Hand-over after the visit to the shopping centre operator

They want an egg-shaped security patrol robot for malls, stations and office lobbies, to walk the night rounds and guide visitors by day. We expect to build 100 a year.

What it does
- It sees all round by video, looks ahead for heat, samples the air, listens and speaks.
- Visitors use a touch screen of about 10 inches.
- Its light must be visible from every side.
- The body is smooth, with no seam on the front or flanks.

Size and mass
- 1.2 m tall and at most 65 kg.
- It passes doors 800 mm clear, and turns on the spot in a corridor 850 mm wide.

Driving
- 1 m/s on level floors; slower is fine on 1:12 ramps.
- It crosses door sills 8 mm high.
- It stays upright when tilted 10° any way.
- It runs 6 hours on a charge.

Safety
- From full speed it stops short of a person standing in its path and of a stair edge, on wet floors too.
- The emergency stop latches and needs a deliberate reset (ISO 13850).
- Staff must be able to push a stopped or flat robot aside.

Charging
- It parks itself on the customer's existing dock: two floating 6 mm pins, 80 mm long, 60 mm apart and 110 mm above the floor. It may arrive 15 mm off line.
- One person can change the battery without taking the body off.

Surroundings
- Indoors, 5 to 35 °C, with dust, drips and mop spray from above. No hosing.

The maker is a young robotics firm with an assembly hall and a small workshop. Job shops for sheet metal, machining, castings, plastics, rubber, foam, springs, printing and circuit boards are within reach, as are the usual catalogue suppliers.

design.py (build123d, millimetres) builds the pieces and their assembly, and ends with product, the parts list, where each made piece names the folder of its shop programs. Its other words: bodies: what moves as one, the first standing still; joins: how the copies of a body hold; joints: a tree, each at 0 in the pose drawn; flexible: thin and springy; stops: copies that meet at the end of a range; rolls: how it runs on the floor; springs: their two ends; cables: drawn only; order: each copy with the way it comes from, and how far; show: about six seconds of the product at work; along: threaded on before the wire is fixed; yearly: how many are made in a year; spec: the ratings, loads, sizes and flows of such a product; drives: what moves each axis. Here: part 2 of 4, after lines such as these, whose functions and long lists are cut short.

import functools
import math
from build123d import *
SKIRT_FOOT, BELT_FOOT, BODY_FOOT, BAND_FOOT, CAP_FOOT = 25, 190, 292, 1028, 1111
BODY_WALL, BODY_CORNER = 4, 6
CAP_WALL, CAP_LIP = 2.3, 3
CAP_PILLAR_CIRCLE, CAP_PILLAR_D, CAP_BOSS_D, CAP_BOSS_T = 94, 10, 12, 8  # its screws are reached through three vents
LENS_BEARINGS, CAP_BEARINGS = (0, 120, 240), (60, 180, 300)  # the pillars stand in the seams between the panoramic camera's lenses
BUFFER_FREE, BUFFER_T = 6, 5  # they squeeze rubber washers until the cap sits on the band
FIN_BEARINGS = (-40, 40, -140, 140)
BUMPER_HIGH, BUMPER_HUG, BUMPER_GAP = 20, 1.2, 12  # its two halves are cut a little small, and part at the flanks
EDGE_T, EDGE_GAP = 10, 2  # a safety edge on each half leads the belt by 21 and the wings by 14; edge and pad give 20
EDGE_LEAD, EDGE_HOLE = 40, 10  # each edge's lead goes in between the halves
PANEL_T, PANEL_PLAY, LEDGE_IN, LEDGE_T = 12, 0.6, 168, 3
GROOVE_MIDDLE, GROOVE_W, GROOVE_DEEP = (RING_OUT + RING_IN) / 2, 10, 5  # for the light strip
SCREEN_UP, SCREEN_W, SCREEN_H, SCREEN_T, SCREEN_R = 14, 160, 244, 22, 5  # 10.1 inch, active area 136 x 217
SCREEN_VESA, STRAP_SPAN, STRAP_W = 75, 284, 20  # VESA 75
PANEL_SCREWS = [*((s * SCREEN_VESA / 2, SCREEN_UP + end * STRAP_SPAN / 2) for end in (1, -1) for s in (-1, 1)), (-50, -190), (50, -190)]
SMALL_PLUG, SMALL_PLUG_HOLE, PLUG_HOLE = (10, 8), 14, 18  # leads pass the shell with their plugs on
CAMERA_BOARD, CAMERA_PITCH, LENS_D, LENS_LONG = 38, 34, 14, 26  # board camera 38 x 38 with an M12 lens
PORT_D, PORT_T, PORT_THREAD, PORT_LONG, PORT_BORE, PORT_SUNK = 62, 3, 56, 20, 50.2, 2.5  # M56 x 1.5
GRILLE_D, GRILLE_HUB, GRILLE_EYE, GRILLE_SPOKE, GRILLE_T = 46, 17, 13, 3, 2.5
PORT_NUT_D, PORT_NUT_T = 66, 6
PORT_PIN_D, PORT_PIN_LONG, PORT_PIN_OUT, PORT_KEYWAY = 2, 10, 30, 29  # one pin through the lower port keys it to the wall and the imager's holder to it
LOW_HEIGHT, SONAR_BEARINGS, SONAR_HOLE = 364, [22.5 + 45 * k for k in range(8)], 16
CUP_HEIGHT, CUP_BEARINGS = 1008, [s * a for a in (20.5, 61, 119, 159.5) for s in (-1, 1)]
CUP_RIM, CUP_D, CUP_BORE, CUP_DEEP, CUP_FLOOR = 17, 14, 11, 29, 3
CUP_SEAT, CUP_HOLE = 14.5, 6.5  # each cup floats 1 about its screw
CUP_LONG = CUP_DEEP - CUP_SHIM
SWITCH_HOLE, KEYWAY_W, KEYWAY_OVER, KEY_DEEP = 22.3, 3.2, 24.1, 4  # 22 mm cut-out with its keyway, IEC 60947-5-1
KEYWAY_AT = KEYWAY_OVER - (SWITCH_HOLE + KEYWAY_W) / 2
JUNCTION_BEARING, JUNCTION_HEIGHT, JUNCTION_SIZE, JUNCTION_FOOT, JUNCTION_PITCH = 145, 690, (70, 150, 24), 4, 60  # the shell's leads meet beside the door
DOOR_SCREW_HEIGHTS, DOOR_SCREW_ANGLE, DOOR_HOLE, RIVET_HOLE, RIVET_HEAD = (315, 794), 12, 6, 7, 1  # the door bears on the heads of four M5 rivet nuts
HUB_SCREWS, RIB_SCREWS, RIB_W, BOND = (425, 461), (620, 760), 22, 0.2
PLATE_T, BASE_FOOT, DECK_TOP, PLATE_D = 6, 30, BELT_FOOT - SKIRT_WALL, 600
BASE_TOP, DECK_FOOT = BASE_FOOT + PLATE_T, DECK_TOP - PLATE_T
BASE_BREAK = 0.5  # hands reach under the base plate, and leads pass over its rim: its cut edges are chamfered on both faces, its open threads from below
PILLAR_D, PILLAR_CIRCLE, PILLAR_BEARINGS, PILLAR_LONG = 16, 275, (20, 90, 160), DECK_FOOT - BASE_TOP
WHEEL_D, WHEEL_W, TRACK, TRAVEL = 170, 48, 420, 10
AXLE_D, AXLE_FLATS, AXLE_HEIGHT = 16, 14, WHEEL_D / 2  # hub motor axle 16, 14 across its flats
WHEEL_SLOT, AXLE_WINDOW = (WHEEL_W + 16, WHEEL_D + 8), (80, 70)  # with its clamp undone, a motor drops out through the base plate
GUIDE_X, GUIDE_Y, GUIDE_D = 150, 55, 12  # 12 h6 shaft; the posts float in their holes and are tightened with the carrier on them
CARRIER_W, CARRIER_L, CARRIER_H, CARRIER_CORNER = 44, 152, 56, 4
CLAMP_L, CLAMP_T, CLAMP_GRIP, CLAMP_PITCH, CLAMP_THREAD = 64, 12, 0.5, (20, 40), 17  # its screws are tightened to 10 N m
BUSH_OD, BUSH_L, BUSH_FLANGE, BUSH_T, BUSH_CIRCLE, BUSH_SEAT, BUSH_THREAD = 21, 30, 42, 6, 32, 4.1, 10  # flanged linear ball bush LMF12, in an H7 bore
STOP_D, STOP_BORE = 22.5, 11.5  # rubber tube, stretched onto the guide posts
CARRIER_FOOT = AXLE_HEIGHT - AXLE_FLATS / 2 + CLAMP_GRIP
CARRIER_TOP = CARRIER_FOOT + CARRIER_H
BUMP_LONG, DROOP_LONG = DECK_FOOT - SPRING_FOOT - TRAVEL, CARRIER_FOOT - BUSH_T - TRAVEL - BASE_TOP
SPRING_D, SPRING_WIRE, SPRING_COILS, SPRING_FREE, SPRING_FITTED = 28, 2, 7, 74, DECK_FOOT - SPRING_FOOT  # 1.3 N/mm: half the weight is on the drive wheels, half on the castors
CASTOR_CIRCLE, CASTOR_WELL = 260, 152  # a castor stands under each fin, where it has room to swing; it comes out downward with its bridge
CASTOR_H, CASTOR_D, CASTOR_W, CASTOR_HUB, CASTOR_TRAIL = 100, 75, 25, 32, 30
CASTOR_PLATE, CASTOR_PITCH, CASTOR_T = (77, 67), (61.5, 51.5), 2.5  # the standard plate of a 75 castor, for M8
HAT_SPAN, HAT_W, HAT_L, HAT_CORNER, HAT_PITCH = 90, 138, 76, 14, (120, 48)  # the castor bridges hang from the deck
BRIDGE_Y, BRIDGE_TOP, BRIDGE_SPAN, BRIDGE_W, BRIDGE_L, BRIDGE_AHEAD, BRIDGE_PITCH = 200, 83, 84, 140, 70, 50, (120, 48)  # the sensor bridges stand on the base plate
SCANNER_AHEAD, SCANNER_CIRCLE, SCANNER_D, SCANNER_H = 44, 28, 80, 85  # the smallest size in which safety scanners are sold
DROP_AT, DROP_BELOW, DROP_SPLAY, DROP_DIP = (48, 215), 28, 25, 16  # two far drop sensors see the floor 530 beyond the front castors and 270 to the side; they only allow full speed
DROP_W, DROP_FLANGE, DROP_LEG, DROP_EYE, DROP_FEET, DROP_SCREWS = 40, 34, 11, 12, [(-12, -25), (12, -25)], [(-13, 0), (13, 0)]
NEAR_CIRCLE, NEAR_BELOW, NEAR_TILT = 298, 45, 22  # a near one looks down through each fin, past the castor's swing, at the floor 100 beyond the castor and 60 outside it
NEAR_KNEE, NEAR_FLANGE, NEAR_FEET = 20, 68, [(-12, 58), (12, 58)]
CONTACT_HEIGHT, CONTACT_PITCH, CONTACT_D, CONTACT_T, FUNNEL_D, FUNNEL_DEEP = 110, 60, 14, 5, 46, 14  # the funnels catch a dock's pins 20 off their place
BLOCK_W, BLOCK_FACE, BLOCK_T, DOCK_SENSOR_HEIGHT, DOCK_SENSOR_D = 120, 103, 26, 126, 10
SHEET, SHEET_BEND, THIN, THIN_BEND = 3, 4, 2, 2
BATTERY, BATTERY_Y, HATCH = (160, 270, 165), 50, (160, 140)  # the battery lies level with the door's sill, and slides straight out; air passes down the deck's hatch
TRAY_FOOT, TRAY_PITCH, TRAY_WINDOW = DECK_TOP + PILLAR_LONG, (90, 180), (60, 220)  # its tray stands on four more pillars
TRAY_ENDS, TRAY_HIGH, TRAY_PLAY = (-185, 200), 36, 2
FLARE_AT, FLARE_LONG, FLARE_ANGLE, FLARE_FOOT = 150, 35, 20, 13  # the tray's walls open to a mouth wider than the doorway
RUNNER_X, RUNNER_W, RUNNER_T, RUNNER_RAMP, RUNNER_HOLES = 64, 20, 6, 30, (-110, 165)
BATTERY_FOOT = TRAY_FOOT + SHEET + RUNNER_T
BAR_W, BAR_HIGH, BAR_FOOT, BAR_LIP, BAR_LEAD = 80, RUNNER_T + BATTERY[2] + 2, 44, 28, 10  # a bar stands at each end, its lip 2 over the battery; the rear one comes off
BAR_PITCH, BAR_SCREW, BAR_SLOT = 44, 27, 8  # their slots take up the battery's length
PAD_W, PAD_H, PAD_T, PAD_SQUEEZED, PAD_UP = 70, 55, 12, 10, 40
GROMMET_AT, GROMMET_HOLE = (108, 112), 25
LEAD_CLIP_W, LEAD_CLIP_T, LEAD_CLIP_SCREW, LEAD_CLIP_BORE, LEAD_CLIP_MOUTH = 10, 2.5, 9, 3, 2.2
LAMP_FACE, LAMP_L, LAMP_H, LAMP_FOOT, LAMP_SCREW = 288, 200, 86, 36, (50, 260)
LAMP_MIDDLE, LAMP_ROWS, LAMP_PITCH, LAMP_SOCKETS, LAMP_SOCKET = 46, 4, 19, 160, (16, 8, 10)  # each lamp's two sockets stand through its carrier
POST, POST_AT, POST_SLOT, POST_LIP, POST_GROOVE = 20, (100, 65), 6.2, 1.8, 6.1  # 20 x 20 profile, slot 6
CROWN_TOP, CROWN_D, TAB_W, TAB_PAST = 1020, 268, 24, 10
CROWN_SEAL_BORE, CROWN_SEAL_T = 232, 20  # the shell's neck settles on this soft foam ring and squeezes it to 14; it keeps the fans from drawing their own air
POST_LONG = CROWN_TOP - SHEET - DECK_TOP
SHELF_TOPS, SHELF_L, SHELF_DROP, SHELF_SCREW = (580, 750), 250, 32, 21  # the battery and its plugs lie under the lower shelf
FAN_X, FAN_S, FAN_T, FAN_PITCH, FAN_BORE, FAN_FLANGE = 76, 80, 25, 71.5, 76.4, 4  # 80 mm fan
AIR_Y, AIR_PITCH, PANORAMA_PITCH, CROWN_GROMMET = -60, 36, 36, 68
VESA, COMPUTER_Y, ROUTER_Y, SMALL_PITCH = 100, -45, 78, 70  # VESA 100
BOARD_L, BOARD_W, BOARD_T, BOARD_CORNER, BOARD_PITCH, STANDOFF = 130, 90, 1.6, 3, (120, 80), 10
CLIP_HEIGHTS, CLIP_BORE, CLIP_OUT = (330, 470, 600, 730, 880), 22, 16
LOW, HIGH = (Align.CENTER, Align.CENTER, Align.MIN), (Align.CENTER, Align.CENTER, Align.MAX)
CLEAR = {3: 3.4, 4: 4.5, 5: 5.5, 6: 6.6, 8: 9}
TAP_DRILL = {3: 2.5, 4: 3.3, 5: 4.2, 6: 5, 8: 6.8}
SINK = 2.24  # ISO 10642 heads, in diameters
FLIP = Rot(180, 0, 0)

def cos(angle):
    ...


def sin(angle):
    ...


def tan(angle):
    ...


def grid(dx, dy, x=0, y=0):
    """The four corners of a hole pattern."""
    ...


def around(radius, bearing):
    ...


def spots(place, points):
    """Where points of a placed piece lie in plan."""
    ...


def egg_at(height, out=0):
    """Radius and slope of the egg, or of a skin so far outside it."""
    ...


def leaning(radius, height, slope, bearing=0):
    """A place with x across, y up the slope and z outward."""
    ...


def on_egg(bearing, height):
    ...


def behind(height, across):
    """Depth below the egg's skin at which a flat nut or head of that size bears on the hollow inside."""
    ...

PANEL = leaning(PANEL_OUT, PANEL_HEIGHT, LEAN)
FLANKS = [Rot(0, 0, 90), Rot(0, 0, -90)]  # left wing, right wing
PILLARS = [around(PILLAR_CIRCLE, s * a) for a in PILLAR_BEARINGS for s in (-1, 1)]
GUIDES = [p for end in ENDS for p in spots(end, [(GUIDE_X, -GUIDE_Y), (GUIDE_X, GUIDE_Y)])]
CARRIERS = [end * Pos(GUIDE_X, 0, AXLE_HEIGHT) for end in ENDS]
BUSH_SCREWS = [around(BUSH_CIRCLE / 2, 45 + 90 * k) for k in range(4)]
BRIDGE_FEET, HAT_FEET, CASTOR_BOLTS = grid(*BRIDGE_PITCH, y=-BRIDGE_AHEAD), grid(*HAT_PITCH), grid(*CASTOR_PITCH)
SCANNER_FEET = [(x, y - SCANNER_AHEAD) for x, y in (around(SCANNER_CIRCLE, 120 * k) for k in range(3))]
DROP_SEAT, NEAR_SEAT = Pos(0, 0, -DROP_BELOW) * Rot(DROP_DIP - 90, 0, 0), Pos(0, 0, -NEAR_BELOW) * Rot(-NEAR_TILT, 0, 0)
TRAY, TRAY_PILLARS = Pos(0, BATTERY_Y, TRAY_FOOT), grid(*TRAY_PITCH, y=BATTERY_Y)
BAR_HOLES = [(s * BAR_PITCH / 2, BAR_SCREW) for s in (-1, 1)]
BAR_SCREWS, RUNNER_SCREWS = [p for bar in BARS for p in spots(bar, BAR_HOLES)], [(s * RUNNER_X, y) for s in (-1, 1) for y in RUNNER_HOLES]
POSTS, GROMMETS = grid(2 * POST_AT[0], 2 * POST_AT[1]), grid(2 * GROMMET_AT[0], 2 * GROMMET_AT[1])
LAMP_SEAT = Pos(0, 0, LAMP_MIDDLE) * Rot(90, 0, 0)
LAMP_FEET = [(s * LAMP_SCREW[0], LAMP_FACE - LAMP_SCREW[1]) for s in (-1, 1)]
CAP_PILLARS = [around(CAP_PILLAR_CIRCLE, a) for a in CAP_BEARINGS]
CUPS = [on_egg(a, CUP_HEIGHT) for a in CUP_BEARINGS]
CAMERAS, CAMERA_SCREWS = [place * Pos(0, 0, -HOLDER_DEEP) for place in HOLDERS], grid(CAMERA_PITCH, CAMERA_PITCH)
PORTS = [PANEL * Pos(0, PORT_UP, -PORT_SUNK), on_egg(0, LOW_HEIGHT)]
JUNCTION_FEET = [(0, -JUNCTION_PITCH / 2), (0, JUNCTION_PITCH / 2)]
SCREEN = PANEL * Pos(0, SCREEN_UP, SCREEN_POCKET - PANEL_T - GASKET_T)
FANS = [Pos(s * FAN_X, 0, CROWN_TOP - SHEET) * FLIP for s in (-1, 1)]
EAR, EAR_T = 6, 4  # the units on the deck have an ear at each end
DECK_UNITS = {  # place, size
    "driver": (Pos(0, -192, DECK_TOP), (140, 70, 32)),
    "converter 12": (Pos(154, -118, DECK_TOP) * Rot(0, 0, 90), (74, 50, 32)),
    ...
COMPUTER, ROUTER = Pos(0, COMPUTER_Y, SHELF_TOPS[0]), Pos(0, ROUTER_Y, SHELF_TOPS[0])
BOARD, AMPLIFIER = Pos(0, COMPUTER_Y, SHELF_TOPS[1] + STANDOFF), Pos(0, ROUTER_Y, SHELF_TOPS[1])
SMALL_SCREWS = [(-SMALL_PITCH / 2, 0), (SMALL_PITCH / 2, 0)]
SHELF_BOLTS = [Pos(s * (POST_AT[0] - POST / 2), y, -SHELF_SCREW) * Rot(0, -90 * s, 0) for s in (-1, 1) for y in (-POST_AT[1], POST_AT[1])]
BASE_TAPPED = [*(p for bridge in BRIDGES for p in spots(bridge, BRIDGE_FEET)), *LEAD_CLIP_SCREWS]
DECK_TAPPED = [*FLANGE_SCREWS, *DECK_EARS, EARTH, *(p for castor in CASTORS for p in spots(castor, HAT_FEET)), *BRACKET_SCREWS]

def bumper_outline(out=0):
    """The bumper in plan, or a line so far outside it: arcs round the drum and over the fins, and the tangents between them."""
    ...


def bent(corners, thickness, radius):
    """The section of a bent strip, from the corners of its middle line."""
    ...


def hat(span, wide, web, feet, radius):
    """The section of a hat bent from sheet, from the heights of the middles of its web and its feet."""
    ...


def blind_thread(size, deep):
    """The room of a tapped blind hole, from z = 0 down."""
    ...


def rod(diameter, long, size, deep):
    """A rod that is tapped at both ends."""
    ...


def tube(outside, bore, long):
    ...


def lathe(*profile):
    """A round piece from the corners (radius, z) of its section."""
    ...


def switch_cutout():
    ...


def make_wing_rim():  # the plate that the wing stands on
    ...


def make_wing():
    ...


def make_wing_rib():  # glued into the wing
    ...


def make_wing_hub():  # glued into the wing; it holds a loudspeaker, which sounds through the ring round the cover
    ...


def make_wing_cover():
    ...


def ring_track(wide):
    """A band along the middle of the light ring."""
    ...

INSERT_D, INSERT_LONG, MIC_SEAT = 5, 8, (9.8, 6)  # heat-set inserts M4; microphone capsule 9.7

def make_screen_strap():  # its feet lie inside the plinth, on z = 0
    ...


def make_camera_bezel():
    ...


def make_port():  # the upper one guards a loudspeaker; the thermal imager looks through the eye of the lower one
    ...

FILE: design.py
def make_port_nut():  # knurled
    with BuildPart() as nut:
        add(tube(PORT_NUT_D, PORT_THREAD, PORT_NUT_T))
        chamfer(nut.edges().filter_by(GeomType.CIRCLE).group_by(SortBy.RADIUS)[-1], 0.5)
    return nut.part


def make_imager_holder():
    with BuildPart() as holder:
        Cylinder(25, 18, align=HIGH)
        chamfer(holder.edges().group_by(Axis.Z)[-1], 0.8)
        Hole(GRILLE_EYE / 2)
        with Locations((0, 0, -6)):
            Box(21.4, 21.4, 12, align=HIGH, mode=Mode.SUBTRACT)
        with BuildSketch():
            Circle(GRILLE_D / 2)
            Circle(GRILLE_HUB / 2, mode=Mode.SUBTRACT)
        extrude(amount=-3, mode=Mode.SUBTRACT)
        with Locations((0, PORT_PIN_OUT)):  # slot for the port's pin
            Box(PORT_PIN_D + 0.3, PORT_PIN_LONG + 1, 3.5, align=(Align.CENTER, Align.MAX, Align.MAX), mode=Mode.SUBTRACT)
    return holder.part


def make_screw_cup():  # it pins the shell to a tab of the crown
    return lathe((CUP_HOLE / 2, -CUP_LONG), (CUP_D / 2 - 0.5, -CUP_LONG), (CUP_D / 2, 0.5 - CUP_LONG), (CUP_D / 2, 0), (CUP_RIM / 2, 0), (CUP_RIM / 2, 1),
                 (CUP_BORE / 2, 1), (CUP_BORE / 2, CUP_FLOOR - CUP_LONG), (CUP_HOLE / 2, CUP_FLOOR - CUP_LONG))


# ---- Chassis
def base_outline():
    with BuildSketch() as outline:
        Circle(PLATE_D / 2)
        with Locations(*(around(CASTOR_CIRCLE, a) for a in FIN_BEARINGS)):
            Circle(CASTOR_WELL / 2, mode=Mode.SUBTRACT)
        fillet(outline.vertices(), 6)
        with GridLocations(TRACK, 0, 2, 1):
            RectangleRounded(*WHEEL_SLOT, 10, mode=Mode.SUBTRACT)
        with GridLocations(2 * GUIDE_X + 20, 0, 2, 1):
            RectangleRounded(*AXLE_WINDOW, 6, mode=Mode.SUBTRACT)
    return outline.sketch


def make_base_plate():
    with BuildPart() as plate:
        with BuildSketch():
            add(base_outline())
        extrude(amount=PLATE_T)
        chamfer(plate.edges().filter_by(Plane.XY), BASE_BREAK)
        with Locations(*GUIDES):
            Hole(CLEAR[6] / 2)
        with Locations(*(Pos(*p) * FLIP for p in BASE_TAPPED)):
            CounterSinkHole(2, 2 + BASE_BREAK, counter_sink_angle=90)
        with Locations(*(Pos(*p) * FLIP for p in PILLARS)):
            CounterSinkHole(CLEAR[6] / 2, SINK * 3, counter_sink_angle=90)
    return plate.part


def make_deck():
    with BuildPart() as deck:
        with BuildSketch():
            Circle(PLATE_D / 2)
            with Locations((0, BATTERY_Y)):
                RectangleRounded(*HATCH, 10, mode=Mode.SUBTRACT)
            with GridLocations(TRACK, 0, 2, 1):
                RectangleRounded(WHEEL_W + 8, 80, 10, mode=Mode.SUBTRACT)
            with Locations(*GROMMETS):
                Circle(GROMMET_HOLE / 2, mode=Mode.SUBTRACT)
            with Locations(*GUIDES):
                Circle(CLEAR[6] / 2, mode=Mode.SUBTRACT)
            with Locations(*DECK_TAPPED):
                Circle(2, mode=Mode.SUBTRACT)
        extrude(amount=PLATE_T)
        with Locations(*(Pos(*p, PLATE_T) for p in PILLARS), *(Pos(*p) * FLIP for p in TRAY_PILLARS)):
            CounterSinkHole(CLEAR[6] / 2, SINK * 3, counter_sink_angle=90)
        with Locations(*(Pos(*p) * FLIP for p in POSTS)):
            CounterSinkHole(CLEAR[5] / 2, SINK * 2.5, counter_sink_angle=90)
    return deck.part


ROD_THREAD = {4: 10, 5: 13, 6: 13}  # how deep the ends of pillars and posts are tapped


def make_deck_pillar():
    return rod(PILLAR_D, PILLAR_LONG, 6, ROD_THREAD[6])


def make_guide_post():
    return rod(GUIDE_D, PILLAR_LONG, 6, ROD_THREAD[6])


CHANNEL_W = AXLE_D + 0.1
BUSH_SEATS = [Pos(0, y, z - AXLE_HEIGHT) * end for z, end in ((CARRIER_TOP, Pos()), (CARRIER_FOOT, FLIP)) for y in (-GUIDE_Y, GUIDE_Y)]


def make_wheel_carrier():  # origin on the axle, whose upper flat bears in the channel; the clamp holds it from below
    foot = CARRIER_FOOT - AXLE_HEIGHT
    with BuildPart() as carrier:
        with Locations((0, 0, foot)):
            Box(CARRIER_W, CARRIER_L, CARRIER_H, align=LOW)
        fillet(carrier.edges().filter_by(Axis.Z), CARRIER_CORNER)
        with Locations((0, 0, AXLE_FLATS / 2)):
            Box(CARRIER_W, CHANNEL_W, AXLE_FLATS, align=HIGH, mode=Mode.SUBTRACT)
        with Locations(Pos(0, 0, foot) * FLIP), GridLocations(*CLAMP_PITCH, 2, 2):
            add(blind_thread(8, CLAMP_THREAD), mode=Mode.SUBTRACT)
        with Locations(*BUSH_SEATS):
            CounterSinkHole(BUSH_OD / 2, BUSH_OD / 2 + 0.5, counter_sink_angle=90)
            with Locations(*BUSH_SCREWS):
                add(blind_thread(4, BUSH_THREAD), mode=Mode.SUBTRACT)
    return carrier.part


def make_axle_clamp():
    with BuildPart() as clamp:
        with BuildSketch():
            RectangleRounded(CARRIER_W, CLAMP_L, 4)
            with GridLocations(*CLAMP_PITCH, 2, 2):
                Circle(CLEAR[8] / 2, mode=Mode.SUBTRACT)
        extrude(amount=CLAMP_T)
    return clamp.part


def make_spring():
    return tube(SPRING_D, SPRING_D - 2 * SPRING_WIRE, SPRING_FITTED)


def make_bump_stop():
    return tube(STOP_D, STOP_BORE, BUMP_LONG)


def make_droop_stop():
    return tube(STOP_D, STOP_BORE, DROOP_LONG)


def make_castor_bridge():  # origin on the castor's plate
    with BuildPart() as bridge:
        with BuildSketch(Plane.XZ):
            add(hat(HAT_SPAN, HAT_W, SHEET / 2, DECK_FOOT - CASTOR_H - SHEET / 2, SHEET))
        extrude(amount=HAT_L / 2, both=True)
        ends = bridge.edges().filter_by(Axis.Z).group_by(Axis.X)
        fillet(ends[0] + ends[-1], HAT_CORNER)
        with Locations(*HAT_FEET):
            Hole(CLEAR[4] / 2)
        with Locations(*CASTOR_BOLTS):
            Hole(CLEAR[8] / 2)
    return bridge.part


def make_sensor_bridge():  # origin on the floor; the scanner stands on the front one, the charging block on the rear one
    with BuildPart() as bridge:
        with BuildSketch(Plane.XZ.offset(BRIDGE_AHEAD)):
            add(hat(BRIDGE_SPAN, BRIDGE_W, BRIDGE_TOP - SHEET / 2, BASE_TOP + SHEET / 2, SHEET_BEND))
        extrude(amount=BRIDGE_L / 2, both=True)
        with Locations(*BRIDGE_FEET, *SCANNER_FEET):
            Hole(CLEAR[4] / 2)
    return bridge.part


def sensor_bracket(corners, feet, seat):
    """A bent strip from the corners of its middle line, with holes for the deck's screws and for a drop sensor."""
    with BuildPart() as bracket:
        with BuildSketch(Plane.YZ):
            add(bent(corners, THIN, THIN_BEND))
        extrude(amount=DROP_W / 2, both=True)
        with Locations(*feet):
            Hole(CLEAR[4] / 2, THIN)
        with Locations(seat):
            Hole(DROP_EYE / 2, THIN)
            with Locations(*DROP_SCREWS):
                Hole(CLEAR[3] / 2, THIN)
    return bracket.part


def make_drop_bracket():  # origin on the deck's underside, over the sensor's eye
    end = (DROP_SEAT * Pos(0, DROP_LEG, -THIN / 2)).position
    knee = end.Y + (end.Z + THIN / 2) * tan(DROP_DIP)
    return sensor_bracket([(-DROP_FLANGE, -THIN / 2), (knee, -THIN / 2), (end.Y, end.Z)], DROP_FEET, DROP_SEAT)


def make_fin_bracket():  # its origin likewise; it hangs between the legs of a castor's bridge
    end, knee = ((NEAR_SEAT * Pos(0, y, -THIN / 2)).position for y in (-DROP_LEG, NEAR_KNEE))
    shoulder = knee.Y - (knee.Z + THIN / 2) * tan(NEAR_TILT)
    return sensor_bracket([(NEAR_FLANGE, -THIN / 2), (shoulder, -THIN / 2), (knee.Y, knee.Z), (end.Y, end.Z)], NEAR_FEET, NEAR_SEAT)


CONTACTS = [Pos(s * CONTACT_PITCH / 2, FUNNEL_DEEP + CONTACT_T - BLOCK_FACE, CONTACT_HEIGHT) * Rot(90, 0, 0) for s in (-1, 1)]
DOCK_SENSOR = Pos(0, -BLOCK_FACE, DOCK_SENSOR_HEIGHT) * Rot(90, 0, 0)
BLOCK_FOOT = 10


def make_charging_block():  # in its bridge's coordinates
    with BuildPart() as block:
        with Locations((0, BLOCK_T / 2 - BLOCK_FACE, BRIDGE_TOP)):
            Box(BLOCK_W, BLOCK_T, 2 * (CONTACT_HEIGHT - BRIDGE_TOP), align=LOW)
        fillet(block.edges().filter_by(Axis.Y).group_by(Axis.Z)[-1], 20)
        with BuildSketch(Pos(0, -SCANNER_AHEAD - 7, BRIDGE_TOP)):
            RectangleRounded(64, 58, 6)
            with Locations((0, 15)):
                RectangleRounded(32, 50, 6, mode=Mode.SUBTRACT)
        extrude(amount=BLOCK_FOOT)
        with Locations(*((x, y, BRIDGE_TOP) for x, y in SCANNER_FEET)):
            Cylinder(INSERT_D / 2, BLOCK_FOOT, align=LOW, mode=Mode.SUBTRACT)
        with Locations(*CONTACTS):
            seat = CONTACT_D / 2 + 0.3
            add(lathe((0, -BLOCK_T), (4.2, -BLOCK_T), (4.2, 0), (seat, 0), (seat, CONTACT_T), (FUNNEL_D / 2, CONTACT_T + FUNNEL_DEEP), (0, CONTACT_T + FUNNEL_DEEP)), mode=Mode.SUBTRACT)
        with Locations(DOCK_SENSOR):
            Hole(DOCK_SENSOR_D / 2 + 0.15, BLOCK_T)
    return block.part


CONTACT_SHANK, CONTACT_SHANK_D, CONTACT_THREAD = BLOCK_T - FUNNEL_DEEP - CONTACT_T + 0.5, 8, 7  # the shank stands out of the block, so that the terminal is clamped on brass


def make_charging_contact():
    with BuildPart() as contact:
        Cylinder(CONTACT_D / 2, CONTACT_T, align=LOW)
        Cylinder(CONTACT_SHANK_D / 2, CONTACT_SHANK, align=HIGH)
        ends = contact.edges().filter_by(GeomType.CIRCLE).group_by(Axis.Z)
        chamfer(ends[0] + ends[-1], 0.5)
        with Locations(Pos(0, 0, -CONTACT_SHANK) * FLIP):
            add(blind_thread(4, CONTACT_THREAD), mode=Mode.SUBTRACT)
    return contact.part


def make_battery_tray():  # origin under the battery's middle
    wall, (front, rear) = BATTERY[0] / 2 + TRAY_PLAY + SHEET / 2, TRAY_ENDS
    root = FLARE_AT - 4 * SHEET  # here the walls part from the floor
    with BuildPart() as tray:
        with BuildSketch(Plane.XZ.offset(-front)):
            add(bent([(-wall, TRAY_HIGH), (-wall, SHEET / 2), (wall, SHEET / 2), (wall, TRAY_HIGH)], SHEET, SHEET_BEND))
        extrude(amount=front - root)
        with BuildSketch():
            with Locations((0, rear)):
                RectangleRounded(2 * RUNNER_X + RUNNER_W + 2, rear, 1, align=(Align.CENTER, Align.MAX))
        extrude(amount=SHEET)
        with BuildSketch(Plane.XY.offset(FLARE_FOOT)):
            for s in (-1, 1):
                add(bent([(s * wall, root), (s * wall, FLARE_AT), (s * (wall + FLARE_LONG * sin(FLARE_ANGLE)), FLARE_AT + FLARE_LONG * cos(FLARE_ANGLE))], SHEET, SHEET_BEND))
        extrude(amount=TRAY_HIGH - FLARE_FOOT)
        with BuildSketch():
            RectangleRounded(*TRAY_WINDOW, 10)
            with GridLocations(*TRAY_PITCH, 2, 2):
                Circle(CLEAR[6] / 2)
            with Locations(*BAR_SCREWS, *RUNNER_SCREWS):
                Circle(CLINCH_HOLE / 2)
        extrude(amount=SHEET, mode=Mode.SUBTRACT)
    return tray.part


def make_battery_runner():  # its ramp lifts the battery off the sill
    front, rear = -BATTERY[1] / 2, TRAY_ENDS[1]
    with BuildPart() as runner:
        with BuildSketch(Plane.YZ):
            Polygon((front, 0), (rear, 0), (rear - RUNNER_T / tan(RUNNER_RAMP), RUNNER_T), (front, RUNNER_T), align=None)
        extrude(amount=RUNNER_W / 2, both=True)
        with Locations(*((0, y, RUNNER_T) for y in RUNNER_HOLES)):
            CounterSinkHole(CLEAR[5] / 2, SINK * 2.5, counter_sink_angle=90)
    return runner.part


def make_battery_pad():
    with BuildPart() as pad:
        with BuildSketch():
            RectangleRounded(PAD_W, PAD_H, 5)
        extrude(amount=PAD_T)
    return pad.part


def make_battery_bar():  # its foot on z = 0, its pad's face on y = 0; the lip rises, so that the battery finds its way under it
    with BuildPart() as bar:
        with BuildSketch(Plane.YZ):
            add(bent([(BAR_FOOT, SHEET / 2), (SHEET / 2, SHEET / 2), (SHEET / 2, BAR_HIGH), (SHEET / 2 - BAR_LIP * cos(BAR_LEAD), BAR_HIGH + BAR_LIP * sin(BAR_LEAD))], SHEET, SHEET_BEND))
        extrude(amount=BAR_W / 2, both=True)
        with BuildSketch():
            with Locations(*BAR_HOLES):
                SlotCenterToCenter(BAR_SLOT, CLEAR[5], rotation=90)
        extrude(amount=SHEET, mode=Mode.SUBTRACT)
    return bar.part


def make_lamp_carrier():  # eight stand in the belt; their feet clamp belt and skirt to the deck
    with BuildPart() as carrier:
        with BuildSketch(Plane.YZ):
            add(bent([(LAMP_FOOT, THIN / 2), (THIN / 2, THIN / 2), (THIN / 2, LAMP_H)], THIN, THIN_BEND))
        extrude(amount=LAMP_L / 2, both=True)
        with Locations(*LAMP_FEET):
            Hole(CLEAR[4] / 2)
        with BuildSketch(LAMP_SEAT):
            with GridLocations(LAMP_SOCKETS, 0, 2, 1):
                RectangleRounded(LAMP_SOCKET[0] + 4, LAMP_SOCKET[1] + 4, 2)
        extrude(amount=-THIN, mode=Mode.SUBTRACT)
    return carrier.part


# ---- Tower
def post_section():
    face, lip, floor = POST / 2, POST / 2 - POST_LIP, POST / 2 - POST_GROOVE
    half = [(face, POST_SLOT / 2), (lip, POST_SLOT / 2), (lip, 5.5), (lip - 1.6, 5.5), (floor, 2.8)]
    with BuildSketch() as section:
        RectangleRounded(POST, POST, 1.5)
        with PolarLocations(0, 4):
            Polygon(*half, *((x, -y) for x, y in reversed(half)), align=None, mode=Mode.SUBTRACT)
        Circle(TAP_DRILL[5] / 2, mode=Mode.SUBTRACT)
    return section.sketch


def make_frame_post():
    with BuildPart() as post:
        with BuildSketch():
            add(post_section())
        extrude(amount=POST_LONG)
        with Locations(Pos(0, 0, POST_LONG), FLIP):
            Hole(2.5, ROD_THREAD[5])
    return post.part


def make_shelf():  # its top on z = 0; both shelves have all the holes
    side = POST_AT[0] - POST / 2 - SHEET / 2
    with BuildPart() as shelf:
        with BuildSketch(Plane.XZ):
            add(bent([(-side, -SHELF_DROP), (-side, -SHEET / 2), (side, -SHEET / 2), (side, -SHELF_DROP)], SHEET, SHEET_BEND))
        extrude(amount=SHELF_L / 2, both=True)
        with Locations(*SHELF_BOLTS):
            Hole(CLEAR[5] / 2, 2 * SHEET)
        with BuildSketch():
            with Locations(*grid(VESA, VESA, y=COMPUTER_Y), *spots(ROUTER, SMALL_SCREWS)):
                Circle(CLEAR[4] / 2)
            with Locations(*grid(*BOARD_PITCH, y=COMPUTER_Y)):
                Circle(CLEAR[3] / 2)
            with Locations((0, COMPUTER_Y)):
                with GridLocations(22, 0, 3, 1):
                    SlotOverall(80, 12, rotation=90)  # air passes here
        extrude(amount=-SHEET, mode=Mode.SUBTRACT)
    return shelf.part


CLINCH_HOLE = 6.4  # self-clinching nut M5
PANORAMA_SCREWS, AIR_SCREWS = [(0, -PANORAMA_PITCH / 2), (0, PANORAMA_PITCH / 2)], [(-AIR_PITCH / 2, 0), (AIR_PITCH / 2, 0)]
AIR = Pos(0, AIR_Y, CROWN_TOP)


def make_crown():  # in the robot's coordinates; its eight tabs face the screw cups
    slope, middle = egg_at(CUP_HEIGHT)[1], CROWN_TOP - SHEET / 2
    end = (on_egg(90, CUP_HEIGHT) * Pos(0, -TAB_PAST, -CUP_DEEP - SHEET / 2)).position
    with BuildPart() as tab:
        with BuildSketch(Plane.XZ):
            add(bent([(0, middle), (end.X - (middle - end.Z) * tan(slope), middle), (end.X, end.Z)], SHEET, SHEET_BEND))
        extrude(amount=TAB_W / 2, both=True)
    with BuildPart() as crown:
        with Locations((0, 0, middle)):
            Cylinder(CROWN_D / 2, SHEET)
        with Locations(*(Rot(0, 0, a - 90) for a in CUP_BEARINGS)):
            add(tab.part)
        with Locations(*(cup * Pos(0, 0, -CUP_DEEP) for cup in CUPS)):
            Hole(CLINCH_HOLE / 2, 2 * SHEET)
        with BuildSketch(Plane.XY.offset(CROWN_TOP)):
            with Locations(*POSTS):
                Circle(CLEAR[5] / 2)
            with Locations(*CAP_PILLARS, *PANORAMA_SCREWS, *spots(AIR, AIR_SCREWS), *(p for fan in FANS for p in spots(fan, grid(FAN_PITCH, FAN_PITCH)))):
                Circle(CLEAR[4] / 2)
            with GridLocations(2 * FAN_X, 0, 2, 1):
                Circle(FAN_BORE / 2)
            with Locations((0, CROWN_GROMMET)):
                Circle(GROMMET_HOLE / 2)
        extrude(amount=-SHEET, mode=Mode.SUBTRACT)
    return crown.part


def make_crown_seal():
    with BuildPart() as seal:
        with BuildSketch():
            Circle(CROWN_D / 2)
            Circle(CROWN_SEAL_BORE / 2, mode=Mode.SUBTRACT)
            with Locations(*POSTS, *grid(2 * FAN_X + FAN_PITCH, FAN_PITCH)):  # room for the screws' heads
                Circle(6, mode=Mode.SUBTRACT)
        extrude(amount=CROWN_SEAL_T)
    return seal.part


CAP_PILLAR_LONG = CAP_FOOT - CAP_LIP - BUFFER_T - CROWN_TOP


def make_cap_pillar():
    return rod(CAP_PILLAR_D, CAP_PILLAR_LONG, 4, ROD_THREAD[4])


def make_interface_board():  # microcontroller, light and fan switches, sensor inputs
    with BuildPart() as board:
        with BuildSketch():
            RectangleRounded(BOARD_L, BOARD_W, BOARD_CORNER)
            with GridLocations(*BOARD_PITCH, 2, 2):
                Circle(1.6, mode=Mode.SUBTRACT)
        extrude(amount=BOARD_T)
    return board.part

# ---- Bought: screws and small parts
def screw(head, size, long):
    """ISO 7380 button, ISO 4762 cap or ISO 10642 countersunk screw with its hexagon socket; origin where it bears, or on a countersunk head's face."""
    shank = [(0, -long), (size / 2 - 0.4, -long), (size / 2, 0.4 - long)]
    d, high = {"button": (1.9 * size, 0.55 * size), "cap": (1.625 * size, size), "countersunk": (SINK * size, 0)}[head]
    top = {"button": [(size / 2, 0), (d / 2, 0), (d / 2, 0.15 * high), (0.42 * d, 0.65 * high), (0.26 * d, high)],
           "cap": [(size / 2, 0), (d / 2, 0), (d / 2, 0.9 * high), (0.45 * d, high)],
           "countersunk": [(size / 2, (size - d) / 2), (d / 2, 0)]}[head]
    with BuildPart() as piece:
        add(lathe(*shank, *top, (0, high)))
        with BuildSketch(Plane.XY.offset(high)):
            RegularPolygon(size * (0.375 if head == "cap" else 0.3), 6, major_radius=False)
        extrude(amount=-0.35 * size, mode=Mode.SUBTRACT)
    return piece.part


def tapping_screw(size, long):
    """Pan-head tapping screw; origin where it bears."""
    head, high = 1.9 * size, 0.83 * size
    with BuildPart() as piece:
        add(lathe((0, -long), (0.1 * size, -long), (size / 2, 0.8 * size - long), (size / 2, 0), (head / 2, 0), (head / 2, 0.57 * high), (0.325 * head, high), (0, high)))
        with Locations((0, 0, high)), PolarLocations(0, 2, angular_range=180):
            Box(head / 2, 0.2 * size, head / 2, mode=Mode.SUBTRACT)
    return piece.part


def make_port_pin():  # slotted spring pin, drawn as fitted, from z = 0 down
    with BuildPart() as pin:
        Cylinder(PORT_PIN_D / 2, PORT_PIN_LONG, align=HIGH)
        chamfer(pin.edges().filter_by(GeomType.CIRCLE), 0.2)
        Hole(PORT_PIN_D / 2 - 0.4)
        Box(0.24, PORT_PIN_D, PORT_PIN_LONG, align=(Align.CENTER, Align.MAX, Align.MAX), mode=Mode.SUBTRACT)
    return pin.part


def nut(size, flats, high):
    with BuildPart() as piece:
        with BuildSketch():
            RegularPolygon(flats / 2, 6, major_radius=False)
            Circle(size / 2, mode=Mode.SUBTRACT)
        extrude(amount=high)
    return piece.part


def make_castor_bolt():  # ISO 4017 M8 x 16
    with BuildPart() as bolt:
        with BuildSketch():
            RegularPolygon(6.5, 6, major_radius=False)
        extrude(amount=5.3)
        add(lathe((0, -16), (3.4, -16), (4, -15.4), (4, 0), (0, 0)))
    return bolt.part


def make_castor_nut():  # ISO 7040 M8
    with BuildPart() as piece:
        add(nut(8, 13, 6.8))
        add(lathe((4, 6.8), (6.1, 6.8), (5.2, 9.2), (4, 9.2)))
    return piece.part


def make_clinch_nut():
    return lathe((2.5, -0.9), (CLINCH_HOLE / 2, -0.9), (CLINCH_HOLE / 2, 0), (4.35, 0), (4.35, 2), (2.5, 2))


def make_rivet_nut():  # drawn before it is set, without its knurl and the collar that folds behind the wall
    return lathe((2.5, -14.5), (3.1, -14.5), (3.45, -14.1), (3.45, 0), (5, 0), (5, RIVET_HEAD), (2.8, RIVET_HEAD), (2.8, -9), (2.5, -9))


def make_insert():
    return lathe((2, -INSERT_LONG), (INSERT_D / 2, -INSERT_LONG), (INSERT_D / 2, 0), (2, 0))


def make_slot_nut():  # it bears under the groove's lips on z = 0; the groove runs along x
    half = [(2.9, 1.2), (2.9, 0), (4.9, 0), (4.9, -1.4), (2.9, -3.4)]
    with BuildPart() as piece:
        with BuildSketch(Plane.YZ):
            Polygon(*((-y, z) for y, z in half), *reversed(half), align=None)
        extrude(amount=6, both=True)
        Cylinder(2.5, 10, mode=Mode.SUBTRACT)
    return piece.part


def grommet(panel):
    return lathe((9.5, -2), (12.5, -2), (13.5, -0.5), (13.5, 0), (GROMMET_HOLE / 2, 0), (GROMMET_HOLE / 2, panel), (15, panel), (15, panel + 2), (9.5, panel + 2))


def make_cable_clip():  # a quarter turn wedges its foot under the lips of a post's slot; origin on the post's face
    with BuildPart() as clip:
        with BuildSketch():
            with Locations((0, CLIP_OUT)):
                Circle(CLIP_BORE / 2 + 1.5)
            Rectangle(14, 6, align=(Align.CENTER, Align.MIN))
            with Locations((0, CLIP_OUT)):
                Circle(CLIP_BORE / 2, mode=Mode.SUBTRACT)
        extrude(amount=5, both=True)
        Cylinder(2.9, POST_LIP, rotation=(90, 0, 0), align=LOW)
        with BuildSketch(Plane.XZ.offset(POST_LIP)):
            SlotOverall(10, 5.8)
        extrude(amount=1.6)
    return clip.part


def make_lead_clip():  # its foot on z = 0; the lead runs along x, and is pushed in by hand through the castor's notch
    eye, jaw = (0, EDGE_LEAD - BASE_TOP), LEAD_CLIP_BORE
    with BuildPart() as clip:
        with BuildSketch(Plane.YZ):
            with Locations((-jaw, 0)):
                Rectangle(jaw + LEAD_CLIP_SCREW + LEAD_CLIP_W / 2, LEAD_CLIP_T, align=Align.MIN)
            with Locations(eye):
                Circle(jaw)
                Circle(LEAD_CLIP_BORE / 2, mode=Mode.SUBTRACT)
                Rectangle(LEAD_CLIP_MOUTH, jaw, align=(Align.CENTER, Align.MIN), mode=Mode.SUBTRACT)
        extrude(amount=LEAD_CLIP_W / 2, both=True)
        with Locations((0, LEAD_CLIP_SCREW)):
            Hole(CLEAR[4] / 2)
    return clip.part


def make_ring_terminal():  # its barrel points along y
    with BuildPart() as terminal:
        add(tube(12, 4.3, 1))
        with Locations((0, 5, 0)):
            Box(5, 5, 1, align=(Align.CENTER, Align.MIN, Align.MIN))
        with Locations((0, 14, -1.8)):
            Cylinder(2.8, 10, rotation=(90, 0, 0))
    return terminal.part


def make_bush():  # its flange seats on z = 0; the rows of balls and the end seals are left off
    low, bore = BUSH_T - BUSH_L, GUIDE_D / 2 + 0.02
    with BuildPart() as bush:
        add(lathe((bore, low), (BUSH_OD / 2 - 0.5, low), (BUSH_OD / 2, low + 0.5), (BUSH_OD / 2, 0), (BUSH_FLANGE / 2, 0), (BUSH_FLANGE / 2, BUSH_T), (bore, BUSH_T)))
        with Locations(*((x, y, BUSH_T) for x, y in BUSH_SCREWS)):
            CounterBoreHole(CLEAR[4] / 2, 3.75, BUSH_SEAT, BUSH_T)
    return bush.part


def make_safety_edge():  # the front one, from z = 0: a hollow rubber profile with its contact strip, drawn solid
    with BuildPart() as edge:
        with BuildSketch():
            add(bumper_outline(EDGE_T))
        extrude(amount=BUMPER_HIGH)
        fillet(edge.edges().filter_by(Plane.XY), EDGE_T / 2)
        with BuildSketch():
            add(bumper_outline())
        extrude(amount=BUMPER_HIGH, mode=Mode.SUBTRACT)
        split(bisect_by=Plane.XZ.offset(EDGE_GAP / 2))
    return edge.part


# ---- Bought: the hub motor, with z outward along its axle
HUB_R, HUB_HALF, MAGNET_R, AXLE_END = 68, 26, 60, TRACK / 2 - GUIDE_X + CARRIER_W / 2 + 2
HUB_BEARINGS = (-24, 12)  # two 6003, 17 x 35 x 10
MAGNET_HALF, BACK_IRON_R = 13, MAGNET_R + 4


def make_motor_axle():  # the leads leave through its bore
    shoulder = CARRIER_W / 2 + GUIDE_X - TRACK / 2
    with BuildPart() as axle:
        add(lathe((4, -AXLE_END), (AXLE_D / 2 - 0.5, -AXLE_END), (AXLE_D / 2, 0.5 - AXLE_END), (AXLE_D / 2, shoulder), (8.5, shoulder), (8.5, -14), (11, -14),
                  (11, 12), (8.5, 12), (8.5, 22), (0, 22), (0, 0), (4, 0)))
        for side in (Align.MIN, Align.MAX):
            with Locations((0, AXLE_FLATS / 2 if side == Align.MIN else -AXLE_FLATS / 2, shoulder)):
                Box(AXLE_D, 2, AXLE_END, align=(Align.CENTER, side, Align.MAX), mode=Mode.SUBTRACT)
    return axle.part


def make_motor_stator():  # 27 wound teeth on a web
    with BuildPart() as stator:
        add(lathe((11, -2), (38, -2), (38, -13), (43, -13), (43, 13), (38, 13), (38, 2), (11, 2)))
        with BuildSketch():
            with PolarLocations(49.5, 27):
                Rectangle(14, 8)
        extrude(amount=13, both=True)
    return stator.part


def make_motor_magnets():
    return lathe((MAGNET_R - 2.5, -MAGNET_HALF), (MAGNET_R, -MAGNET_HALF), (MAGNET_R, MAGNET_HALF), (MAGNET_R - 2.5, MAGNET_HALF))


BACK_IRON = [(MAGNET_R, MAGNET_HALF), (BACK_IRON_R, MAGNET_HALF), (BACK_IRON_R, -MAGNET_HALF), (MAGNET_R, -MAGNET_HALF)]


def make_motor_back_iron():  # a steel ring, cast into the hub, closes the magnets' flux
    return lathe(*BACK_IRON)


def make_motor_hub():
    return lathe((MAGNET_R, -21), (HUB_R, -21), (HUB_R, HUB_HALF - 2), (HUB_R - 4, HUB_HALF - 2), (HUB_R - 8, HUB_HALF - 4), (30, HUB_HALF - 4), (24, HUB_HALF),
                 (0, HUB_HALF), (0, 23), (15, 23), (15, 22), (17.5, 22), (17.5, 12), (22, 12), (22, 18), (MAGNET_R, 18), *BACK_IRON)


def make_motor_cover():  # with its lip seal and six screws
    with BuildPart() as cover:
        add(lathe((8.6, -28), (22, -28), (26, -24), (HUB_R, -24), (HUB_R, -21), (22, -21), (22, -14), (17.5, -14), (17.5, -24), (15, -24), (15, -25), (8.6, -25)))
        with Locations((0, 0, -24)), PolarLocations(HUB_R - 4.5, 6):
            Cylinder(3.5, 2, align=HIGH)
    return cover.part


def make_tyre():
    with BuildPart() as tyre:
        with BuildSketch(Plane.XZ):
            with Locations((HUB_R, 0)):
                Rectangle(WHEEL_D / 2 - HUB_R, WHEEL_W, align=(Align.MIN, Align.CENTER))
            fillet(vertices().group_by(Axis.X)[-1], 10)
            with Locations((WHEEL_D / 2, -8), (WHEEL_D / 2, 8)):
                Rectangle(4, 2.5, mode=Mode.SUBTRACT)
        revolve(axis=Axis.Z)
    return tyre.part


def make_motor_brake():  # spring-applied, 5 N m; coil and armature on the axle
    return lathe((11, 2), (35, 2), (35, 15), (24, 15), (24, 10), (11, 10))


def make_motor_brake_disc():
    return lathe((24, 15.3), (36, 15.3), (36, 18), (24, 18))


def make_motor_encoder():  # reader and Hall board
    return lathe((11, -5), (28, -5), (28, -15), (34, -15), (34, -2), (11, -2))


def make_motor_code_ring():
    return lathe((27, -21), (35, -21), (35, -16), (27, -16))


# ---- Bought: the castor, which trails towards +x
CASTOR_AXLE = Pos(CASTOR_TRAIL, 0, CASTOR_D / 2 - CASTOR_H) * Rot(90, 0, 0)
RACE_D, RACE_HIGH, CASTOR_PIN = 50, 9, 8
FORK_TOP = -CASTOR_T - RACE_HIGH


def make_castor_mount():  # plate, upper ball race and king pin
    under = FORK_TOP - CASTOR_T - 0.2
    with BuildPart() as mount:
        with BuildSketch():
            RectangleRounded(*CASTOR_PLATE, 6)
            with Locations(*CASTOR_BOLTS):
                Circle(4.25, mode=Mode.SUBTRACT)
        extrude(amount=-CASTOR_T)
        add(lathe((0, -CASTOR_T), (18, -CASTOR_T), (23, -CASTOR_T - 4), (5, -CASTOR_T - 4), (5, under), (7.5, under), (5, under - 2.5), (0, under - 2.5)))
    return mount.part


def make_castor_fork():
    wide = CASTOR_HUB + 2 * CASTOR_T
    with BuildPart() as fork:
        with BuildSketch(Plane.XZ):
            Polygon((-RACE_D / 2, FORK_TOP), (-RACE_D / 2, FORK_TOP - RACE_HIGH), (CASTOR_TRAIL - 7, CASTOR_AXLE.position.Z - 7),
                    (CASTOR_TRAIL + 10, CASTOR_AXLE.position.Z), (RACE_D / 2, FORK_TOP), align=None)
            with Locations((CASTOR_TRAIL, CASTOR_AXLE.position.Z)):
                Circle(10.5)
        extrude(amount=wide / 2, both=True)
        with Locations((0, 0, FORK_TOP - CASTOR_T)):
            Box(2 * CASTOR_H, CASTOR_HUB, CASTOR_H, align=HIGH, mode=Mode.SUBTRACT)
        with Locations((0, 0, FORK_TOP)):
            Cone(RACE_D / 2, 23, RACE_HIGH - 4.2, align=LOW)  # lower ball race
            Cylinder(5.1, 2 * RACE_HIGH, mode=Mode.SUBTRACT)
        with Locations(CASTOR_AXLE):
            Cylinder(CASTOR_PIN / 2, wide)
            with Locations(*((0, 0, s * (wide + 5) / 2) for s in (-1, 1))):  # the axle's head and nut
                Cylinder(7, 5)
    return fork.part


def make_castor_wheel():  # z along its axle; its ball bearing is left off
    bore, rim = CASTOR_PIN / 2 + 0.1, CASTOR_D / 2 - 9
    half = [(bore, CASTOR_HUB / 2 - 0.2), (11, CASTOR_HUB / 2 - 0.2), (11, 5), (rim - 3, 5), (rim, CASTOR_W / 2), (CASTOR_D / 2, CASTOR_W / 2)]
    with BuildPart() as wheel:
        add(lathe(*half, *((r, -z) for r, z in reversed(half))))
        fillet(wheel.edges().filter_by(GeomType.CIRCLE).group_by(SortBy.RADIUS)[-1], 4)
    return wheel.part


# ---- Bought: electric units. Each lead ends in a keyed plug, which stands in its socket at the named place.
PLUG_HIGH = 8
RELAY_PLUGS = ("bus", "state", "drop 6", "rear edge", "supply", "scanner", "drop 3", "drop 4", "drop 5", "coil",
               "front edge", "brakes", "encoders", "ready", "feedback", "drop 1", "drop 2", "enable", "buttons")
PLUGS = {
    "battery": {"plus": (55, 105), "minus": (-55, 105), "charge": (55, 75), "gauge": (-55, 75)},
    "driver": {"left": (62, 20), "right": (-62, 20), "plus": (14, 20), "minus": (-14, 20), "bus": (-35, 20), "enable": (-62, -5), "brakes": (-35, -5),
               "ready": (-14, -5), "encoders": (14, -5), "logic": (35, -5)},
    "converter 12": {"in": (26, 12), "computer": (26, -12), "board": (4, -12), "router": (-14, -12), "amplifier": (-14, 12)},
    "converter 5": {"in": (26, -12), "shell": (26, 12)},
    "converter 24": {"in": (18, -10), "relay": (0, -10), "release": (-18, -10), "driver": (-18, 10)},
    "release": {"in": (18, 0), "button": (0, 10), "supply": (-18, -10), "out": (-18, 10)},
    "fuse": {"in": (-18, 0), "out": (18, 0)},
    "relay": {name: (16 * (k % 5 - 2), 15 * (k // 5 - 1.5)) for k, name in enumerate(RELAY_PLUGS)},
    "contactor": {"in": (11, -10), "out": (-11, -10), "coil": (-11, 11), "mirror": (11, 11)},
    "busbar": {"plus": (33, 12), "contactor": (-33, 12), "minus": (-33, -12), "driver": (-11, -12), "12": (33, -12), "5": (11, -12), "24": (-11, 12), "earth": (11, 12)},
    "computer": {"supply": (62, 52), "scanner": (-62, 52), "driver": (-62, 36), "board": (-62, 20), "relay": (-62, 4), "battery": (-62, -12),
                 "router": (0, 52), "sound": (62, 36), "screen": (44, 52), "shell": (26, 52)},
    "router": {"supply": (38, 0), "computer": (0, -20), "panorama": (-38, 0)},
    "amplifier": {"supply": (36, -12), "sound": (18, -12), "shell": (0, 12)},
}
COMPUTER_SIZE, ROUTER_SIZE, AMPLIFIER_SIZE = (150, 130, 48), (100, 66, 28), (90, 50, 22)
UNITS = {**DECK_UNITS, "battery": (Pos(0, BATTERY_Y, BATTERY_FOOT), BATTERY), "computer": (COMPUTER, COMPUTER_SIZE), "router": (ROUTER, ROUTER_SIZE), "amplifier": (AMPLIFIER, AMPLIFIER_SIZE)}
UNIT_THREAD = 7


def unit(name, tapped=(), ribs=0):
    """A cased unit on z = 0, with cooling ribs, plugs, and ears or tapped holes underneath."""
    long, wide, high = UNITS[name][1]
    with BuildPart() as case:
        with BuildSketch():
            RectangleRounded(long, wide, 3)
        extrude(amount=high)
        if ribs:
            with Locations((0, 0, high / 2 + 2)), GridLocations((long - 8) / ribs, wide, ribs, 2):
                Box(3, 6, high - 4, mode=Mode.SUBTRACT)
        with Locations(*((x, y, high) for x, y in PLUGS[name].values())):
            Box(12, 10, PLUG_HIGH, align=LOW)
        if name in DECK_UNITS:
            with BuildSketch():
                RectangleRounded(long + 4 * EAR, 18, 4)
                with GridLocations(long + 2 * EAR, 0, 2, 1):
                    Circle(CLEAR[4] / 2, mode=Mode.SUBTRACT)
            extrude(amount=EAR_T)
        for point in tapped:
            with Locations(point):
                Cylinder(2, UNIT_THREAD, align=LOW, mode=Mode.SUBTRACT)
    return case.part


def make_battery():
    with BuildPart() as battery:
        add(unit("battery"))
        with Locations(*((s * 52, 0, BATTERY[2]) for s in (-1, 1))):  # sunk handles
            Box(44, 110, 28, align=HIGH, mode=Mode.SUBTRACT)
            Box(10, 110, 8, align=HIGH)
        with Locations(Pos(0, BATTERY[1] / 2, 95) * Rot(-90, 0, 0)):  # and one in the end that faces the door
            Box(110, 56, 32, align=HIGH, mode=Mode.SUBTRACT)
            Box(110, 12, 8, align=HIGH)
    return battery.part


def make_router():
    with BuildPart() as router:
        add(unit("router", SMALL_SCREWS))
        with Locations((-22, 22, ROUTER_SIZE[2]), (22, 22, ROUTER_SIZE[2])):  # aerials
            Cylinder(5, 20, align=LOW)
            Cone(4.5, 3, 110, align=LOW)
    return router.part


SCANNER_PLUGS = [(s * (SCANNER_D / 2 + 2), 0, 14) for s in (-1, 1)]  # data; supply, safety outputs and field inputs


def make_scanner():  # its beam sweeps 37 above its feet
    with BuildPart() as scanner:
        add(lathe((0, 6), (SCANNER_D / 2, 6), (SCANNER_D / 2, 26), (33, 28), (33, 45), (30, 50), (30, SCANNER_H - 3), (27, SCANNER_H), (0, SCANNER_H)))
        with Locations(*(around(SCANNER_CIRCLE, 120 * k) for k in range(3))):
            Cylinder(5, 6, align=LOW)
            Cylinder(2, UNIT_THREAD, align=LOW, mode=Mode.SUBTRACT)
        with Locations(*SCANNER_PLUGS):
            Box(12, 10, 8)
    return scanner.part


def make_drop_sensor():  # it looks down its z
    with BuildPart() as sensor:
        Box(36, 16, 14, align=LOW)
        Cylinder(5, 4, align=HIGH)
        with Locations(*DROP_SCREWS):
            Cylinder(1.5, UNIT_THREAD, align=LOW, mode=Mode.SUBTRACT)
        with Locations((0, 0, 14)):
            Box(10, 6, 6, align=LOW)
    return sensor.part


def make_dock_sensor():  # its window on z = 0
    return lathe((0, -BLOCK_T), (DOCK_SENSOR_D / 2, -BLOCK_T), (DOCK_SENSOR_D / 2, -1), (DOCK_SENSOR_D / 2 - 1, 0), (0, 0))


JUNCTION_DEEP = JUNCTION_FOOT + JUNCTION_SIZE[2] + PLUG_HIGH
JUNCTION_PLUGS = [(x, 17 * (k - 3.5)) for x in (-24, -6) for k in range(8)]
TRUNK_PLUGS, TRUNK_PLUG = [(20, -32), (20, 32)], (16, 44)  # two many-pole plugs on the door's side take all that goes to the tower


def make_junction_box():  # its feet on z = 0
    with BuildPart() as box:
        with BuildSketch(Plane.XY.offset(-JUNCTION_FOOT)):
            RectangleRounded(*JUNCTION_SIZE[:2], 3)
        extrude(amount=-JUNCTION_SIZE[2])
        for points, size in ((JUNCTION_PLUGS, SMALL_PLUG), (TRUNK_PLUGS, TRUNK_PLUG)):
            with Locations(*((x, y, -JUNCTION_DEEP) for x, y in points)):
                Box(*size, PLUG_HIGH, align=LOW)
        with Locations(*JUNCTION_FEET):
            Cylinder(6, JUNCTION_FOOT, align=HIGH)
            Hole(2, UNIT_THREAD + 1)
    return box.part


def make_air_sensor():
    with BuildPart() as sensor:
        Box(50, 38, 21, align=LOW)
        with Locations((-10, 0, 21)):
            Cylinder(9, 4, mode=Mode.SUBTRACT)  # intake
        with Locations((15, 8, 21)):
            Box(10, 6, 5, align=LOW)
        with Locations(*AIR_SCREWS):
            Cylinder(2, UNIT_THREAD, align=LOW, mode=Mode.SUBTRACT)
    return sensor.part


def make_panoramic_camera():
    with BuildPart() as camera:
        Cylinder(28, 26, align=LOW)
        with Locations((0, 0, 54)):
            Sphere(33)
            with Locations(*(leaning(31, 0, 0, a) for a in LENS_BEARINGS)):
                Cylinder(8, 8)
        with Locations((0, 30, 12)):
            Box(12, 12, 8)
        with Locations(*PANORAMA_SCREWS):
            Cylinder(2, UNIT_THREAD, align=LOW, mode=Mode.SUBTRACT)
    return camera.part


CAMERA_T, CAMERA_DEEP = 2, 8


def make_camera():  # its board's face on z = 0; the lens is focused and locked in the board's own mount, and stands free in the bezel
    r = LENS_D / 2
    with BuildPart() as camera:
        add(lathe((0, 0), (r, 0), (r, 14), (6, 14), (6, LENS_LONG - 6), (r, LENS_LONG - 6), (r, LENS_LONG - 1.5), (4.5, LENS_LONG - 0.5), (0, LENS_LONG)))
        Box(CAMERA_BOARD, CAMERA_BOARD, CAMERA_T, align=HIGH)
        Box(12, 6, CAMERA_DEEP, align=HIGH)
        with Locations(*CAMERA_SCREWS):
            Hole(1.2, CAMERA_T)
    return camera.part


def make_thermal_imager():
    with BuildPart() as imager:
        Box(21, 21, 22, align=HIGH)
        add(lathe((0, 0), (6, 0), (6, 6), (4.5, 6), (4.5, 5), (0, 5.5)))
    return imager.part


def speaker(d, deep):
    """Rim on z = 0, with a metal cone and a dust dome."""
    r = d / 2
    return lathe((0, -deep), (r / 2, -deep), (r / 2, -0.7 * deep), (r, -2), (r, 0), (r - 2, 0), (r / 3, -0.35 * deep), (r / 5, -0.2 * deep), (0, -0.15 * deep))


def make_sonar_sleeve():  # its barb springs out behind the wall, and its floor stops the sensor
    grip, barb = SONAR_HOLE / 2 + 0.2, -BODY_WALL - 0.8
    return lathe((4.5, -18), (grip - 0.7, -18), (grip, -17), (grip, barb - 4), (grip + 0.6, barb), (grip, barb), (grip, 0), (9, 0), (8.5, 1), (6.3, 1), (6.3, -16), (4.5, -16))


def make_sonar():
    return lathe((0, -22), (4, -22), (4, -16), (6.5, -16), (6.5, -0.5), (5.5, -0.5), (5.5, -1.5), (0, -1.5))


SCREEN_PLUGS = [(-58, -100), (58, -100), (-12, -80), (12, -80)]  # two loudspeakers, signal, supply


def make_screen():  # its glass on z = 0
    with BuildPart() as screen:
        with BuildSketch():
            RectangleRounded(SCREEN_W, SCREEN_H, SCREEN_R)
        extrude(amount=-SCREEN_T)
        with Locations((0, 0, -SCREEN_T)):
            with GridLocations(SCREEN_VESA, SCREEN_VESA, 2, 2):
                Cylinder(2, UNIT_THREAD + 1, align=LOW, mode=Mode.SUBTRACT)
            with Locations(*SCREEN_PLUGS):
                Box(12, 10, PLUG_HIGH, align=HIGH)
    return screen.part


def make_belt_lamp():  # its sticky back on z = 0, with a socket at each end
    with BuildPart() as lamp:
        Box(LAMP_L, (LAMP_ROWS - 1) * LAMP_PITCH + 10, 1, align=LOW)
        with GridLocations(LAMP_L / 6, LAMP_PITCH, 6, LAMP_ROWS):
            Box(5, 5, 2.4, align=LOW)
        with GridLocations(LAMP_SOCKETS, 0, 2, 1):
            Box(*LAMP_SOCKET, align=HIGH)
    return lamp.part


def make_ring_strip():  # its sticky back on z = 0
    with BuildPart() as strip:
        with BuildSketch():
            add(ring_track(GROOVE_W - 2))
        extrude(amount=2)
    return strip.part


def make_fan_frame():  # air enters by the face on z = 0: in at the cap, through the filter, past the air sensor, down the tower and out by the wheel slots
    with BuildPart() as frame:
        with BuildSketch(Plane.XY, Plane.XY.offset(FAN_T - FAN_FLANGE)):
            RectangleRounded(FAN_S, FAN_S, 3.5)
            with GridLocations(FAN_PITCH, FAN_PITCH, 2, 2):
                Circle(2.15, mode=Mode.SUBTRACT)
        extrude(amount=FAN_FLANGE)
        Cylinder(FAN_S / 2 - 0.2, FAN_T, align=LOW)
        Cylinder(FAN_BORE / 2, FAN_T, align=LOW, mode=Mode.SUBTRACT)
        with BuildSketch(Plane.XY.offset(FAN_T)):
            Circle(17.5)
            Rectangle(FAN_BORE + 1, 4)
            Rectangle(4, FAN_BORE + 1)
        extrude(amount=-3)
    return frame.part


def make_fan_rotor():
    with BuildPart() as rotor:
        with Locations((0, 0, 11)):
            Cylinder(17.5, 21.2)
            with PolarLocations(26, 7):
                Box(20, 20, 1.2, rotation=(45, 0, 0))
    return rotor.part


LEGEND_T, SWITCH_NECK, SWITCH_SOCKET = 1, 18, 5


def switch_neck(*top):
    """Collar, key and M22 x 1.5 neck of a panel switch, with the corners of its top; the collar seats on z = 0."""
    with BuildPart() as neck:
        add(lathe((0, -SWITCH_NECK), (11, -SWITCH_NECK), (11, 0), (14.75, 0), (14.75, 10), (13.75, 11), *top))
        with Locations((0, KEYWAY_AT)):
            Cylinder(KEYWAY_W / 2 - 0.1, KEY_DEEP, align=HIGH)
    return neck.part


def make_button_body():
    return switch_neck((9.2, 11), (9.2, 5), (0, 5))


def make_button_head():
    return lathe((0, 8.2), (9, 8.2), (9, 11), (8, 12), (0, 12))


def make_stop_legend():
    with BuildPart() as legend:
        with BuildSketch():
            Circle(30)
            add(switch_cutout(), mode=Mode.SUBTRACT)
        extrude(amount=LEGEND_T)
    return legend.part


def make_stop_head():
    with BuildPart() as head:
        add(lathe((0, 10.2), (9, 10.2), (9, 20), (20, 20), (20, 39), (0, 39)))
        fillet(head.edges().group_by(Axis.Z)[-1], 9.5)
    return head.part


def make_isolator_knob():  # drawn in one with its collar, switched on
    with BuildPart() as knob:
        add(switch_neck((0, 11)))
        with BuildSketch(Plane.XY.offset(11)):
            SlotOverall(34, 9, rotation=90)
        extrude(amount=12)
    return knob.part


def switch_block(wide, high, deep):
    with BuildPart() as block:
        with BuildSketch(Plane.XY.offset(-deep)):
            RectangleRounded(wide, high, 2)
        extrude(amount=deep - SWITCH_NECK + SWITCH_SOCKET)
        Cylinder(11, SWITCH_NECK, align=HIGH, mode=Mode.SUBTRACT)
    return block.part


# ---- The copies
PLINTH_BACK = PANEL * Pos(0, 0, -PANEL_T - BODY_WALL)
PORT_NUTS = [PORTS[0] * Pos(0, 0, PORT_SUNK - PANEL_T), PORTS[1] * Pos(0, 0, -behind(LOW_HEIGHT, PORT_NUT_D))]
PORT_FLOOR = Pos(0, 0, PORT_T - GRILLE_T)
SHELVES = [Pos(0, 0, top) for top in SHELF_TOPS]
CLIPS = [Pos(s * (POST_AT[0] + POST / 2), POST_AT[1], height) * Rot(0, 0, -90 * s) for s in (1, -1) for height in CLIP_HEIGHTS]
STRAP_SCREWS = [SCREEN * Pos(x, y, -SCREEN_T - THIN) * FLIP for x, y in grid(SCREEN_VESA, SCREEN_VESA)]
PANEL_BOLTS = [PLINTH_BACK * Pos(x, y, -THIN if k < 4 else 0) * FLIP for k, (x, y) in enumerate(PANEL_SCREWS)]
WING_SCREWS = [flank * on_egg(0, height) * Pos(0, 0, -behind(height, 8)) * FLIP for flank in FLANKS for height in HUB_SCREWS + RIB_SCREWS]
SHELF_UNIT_SCREWS = [*(COMPUTER * Pos(x, y, -SHEET) for x, y in grid(VESA, VESA)), *(place * Pos(x, y, -SHEET) for place in (ROUTER, AMPLIFIER) for x, y in SMALL_SCREWS)]
BUSHES = [[place * seat for place in CARRIERS for seat in seats] for seats in (BUSH_SEATS[:2], BUSH_SEATS[2:])]  # upper, lower
FAN_BOLTS = [fan * Pos(*p) for fan in FANS for p in grid(FAN_PITCH, FAN_PITCH)]

if __name__ == "__main__":
    rim, wing, rib, hub, cover, wing_screw = make_wing_rim(), make_wing(), make_wing_rib(), make_wing_hub(), make_wing_cover(), tapping_screw(4.2, 16)
    bezel, port, port_nut, cup, strap, insert = make_camera_bezel(), make_port(), make_port_nut(), make_screw_cup(), make_screen_strap(), make_insert()
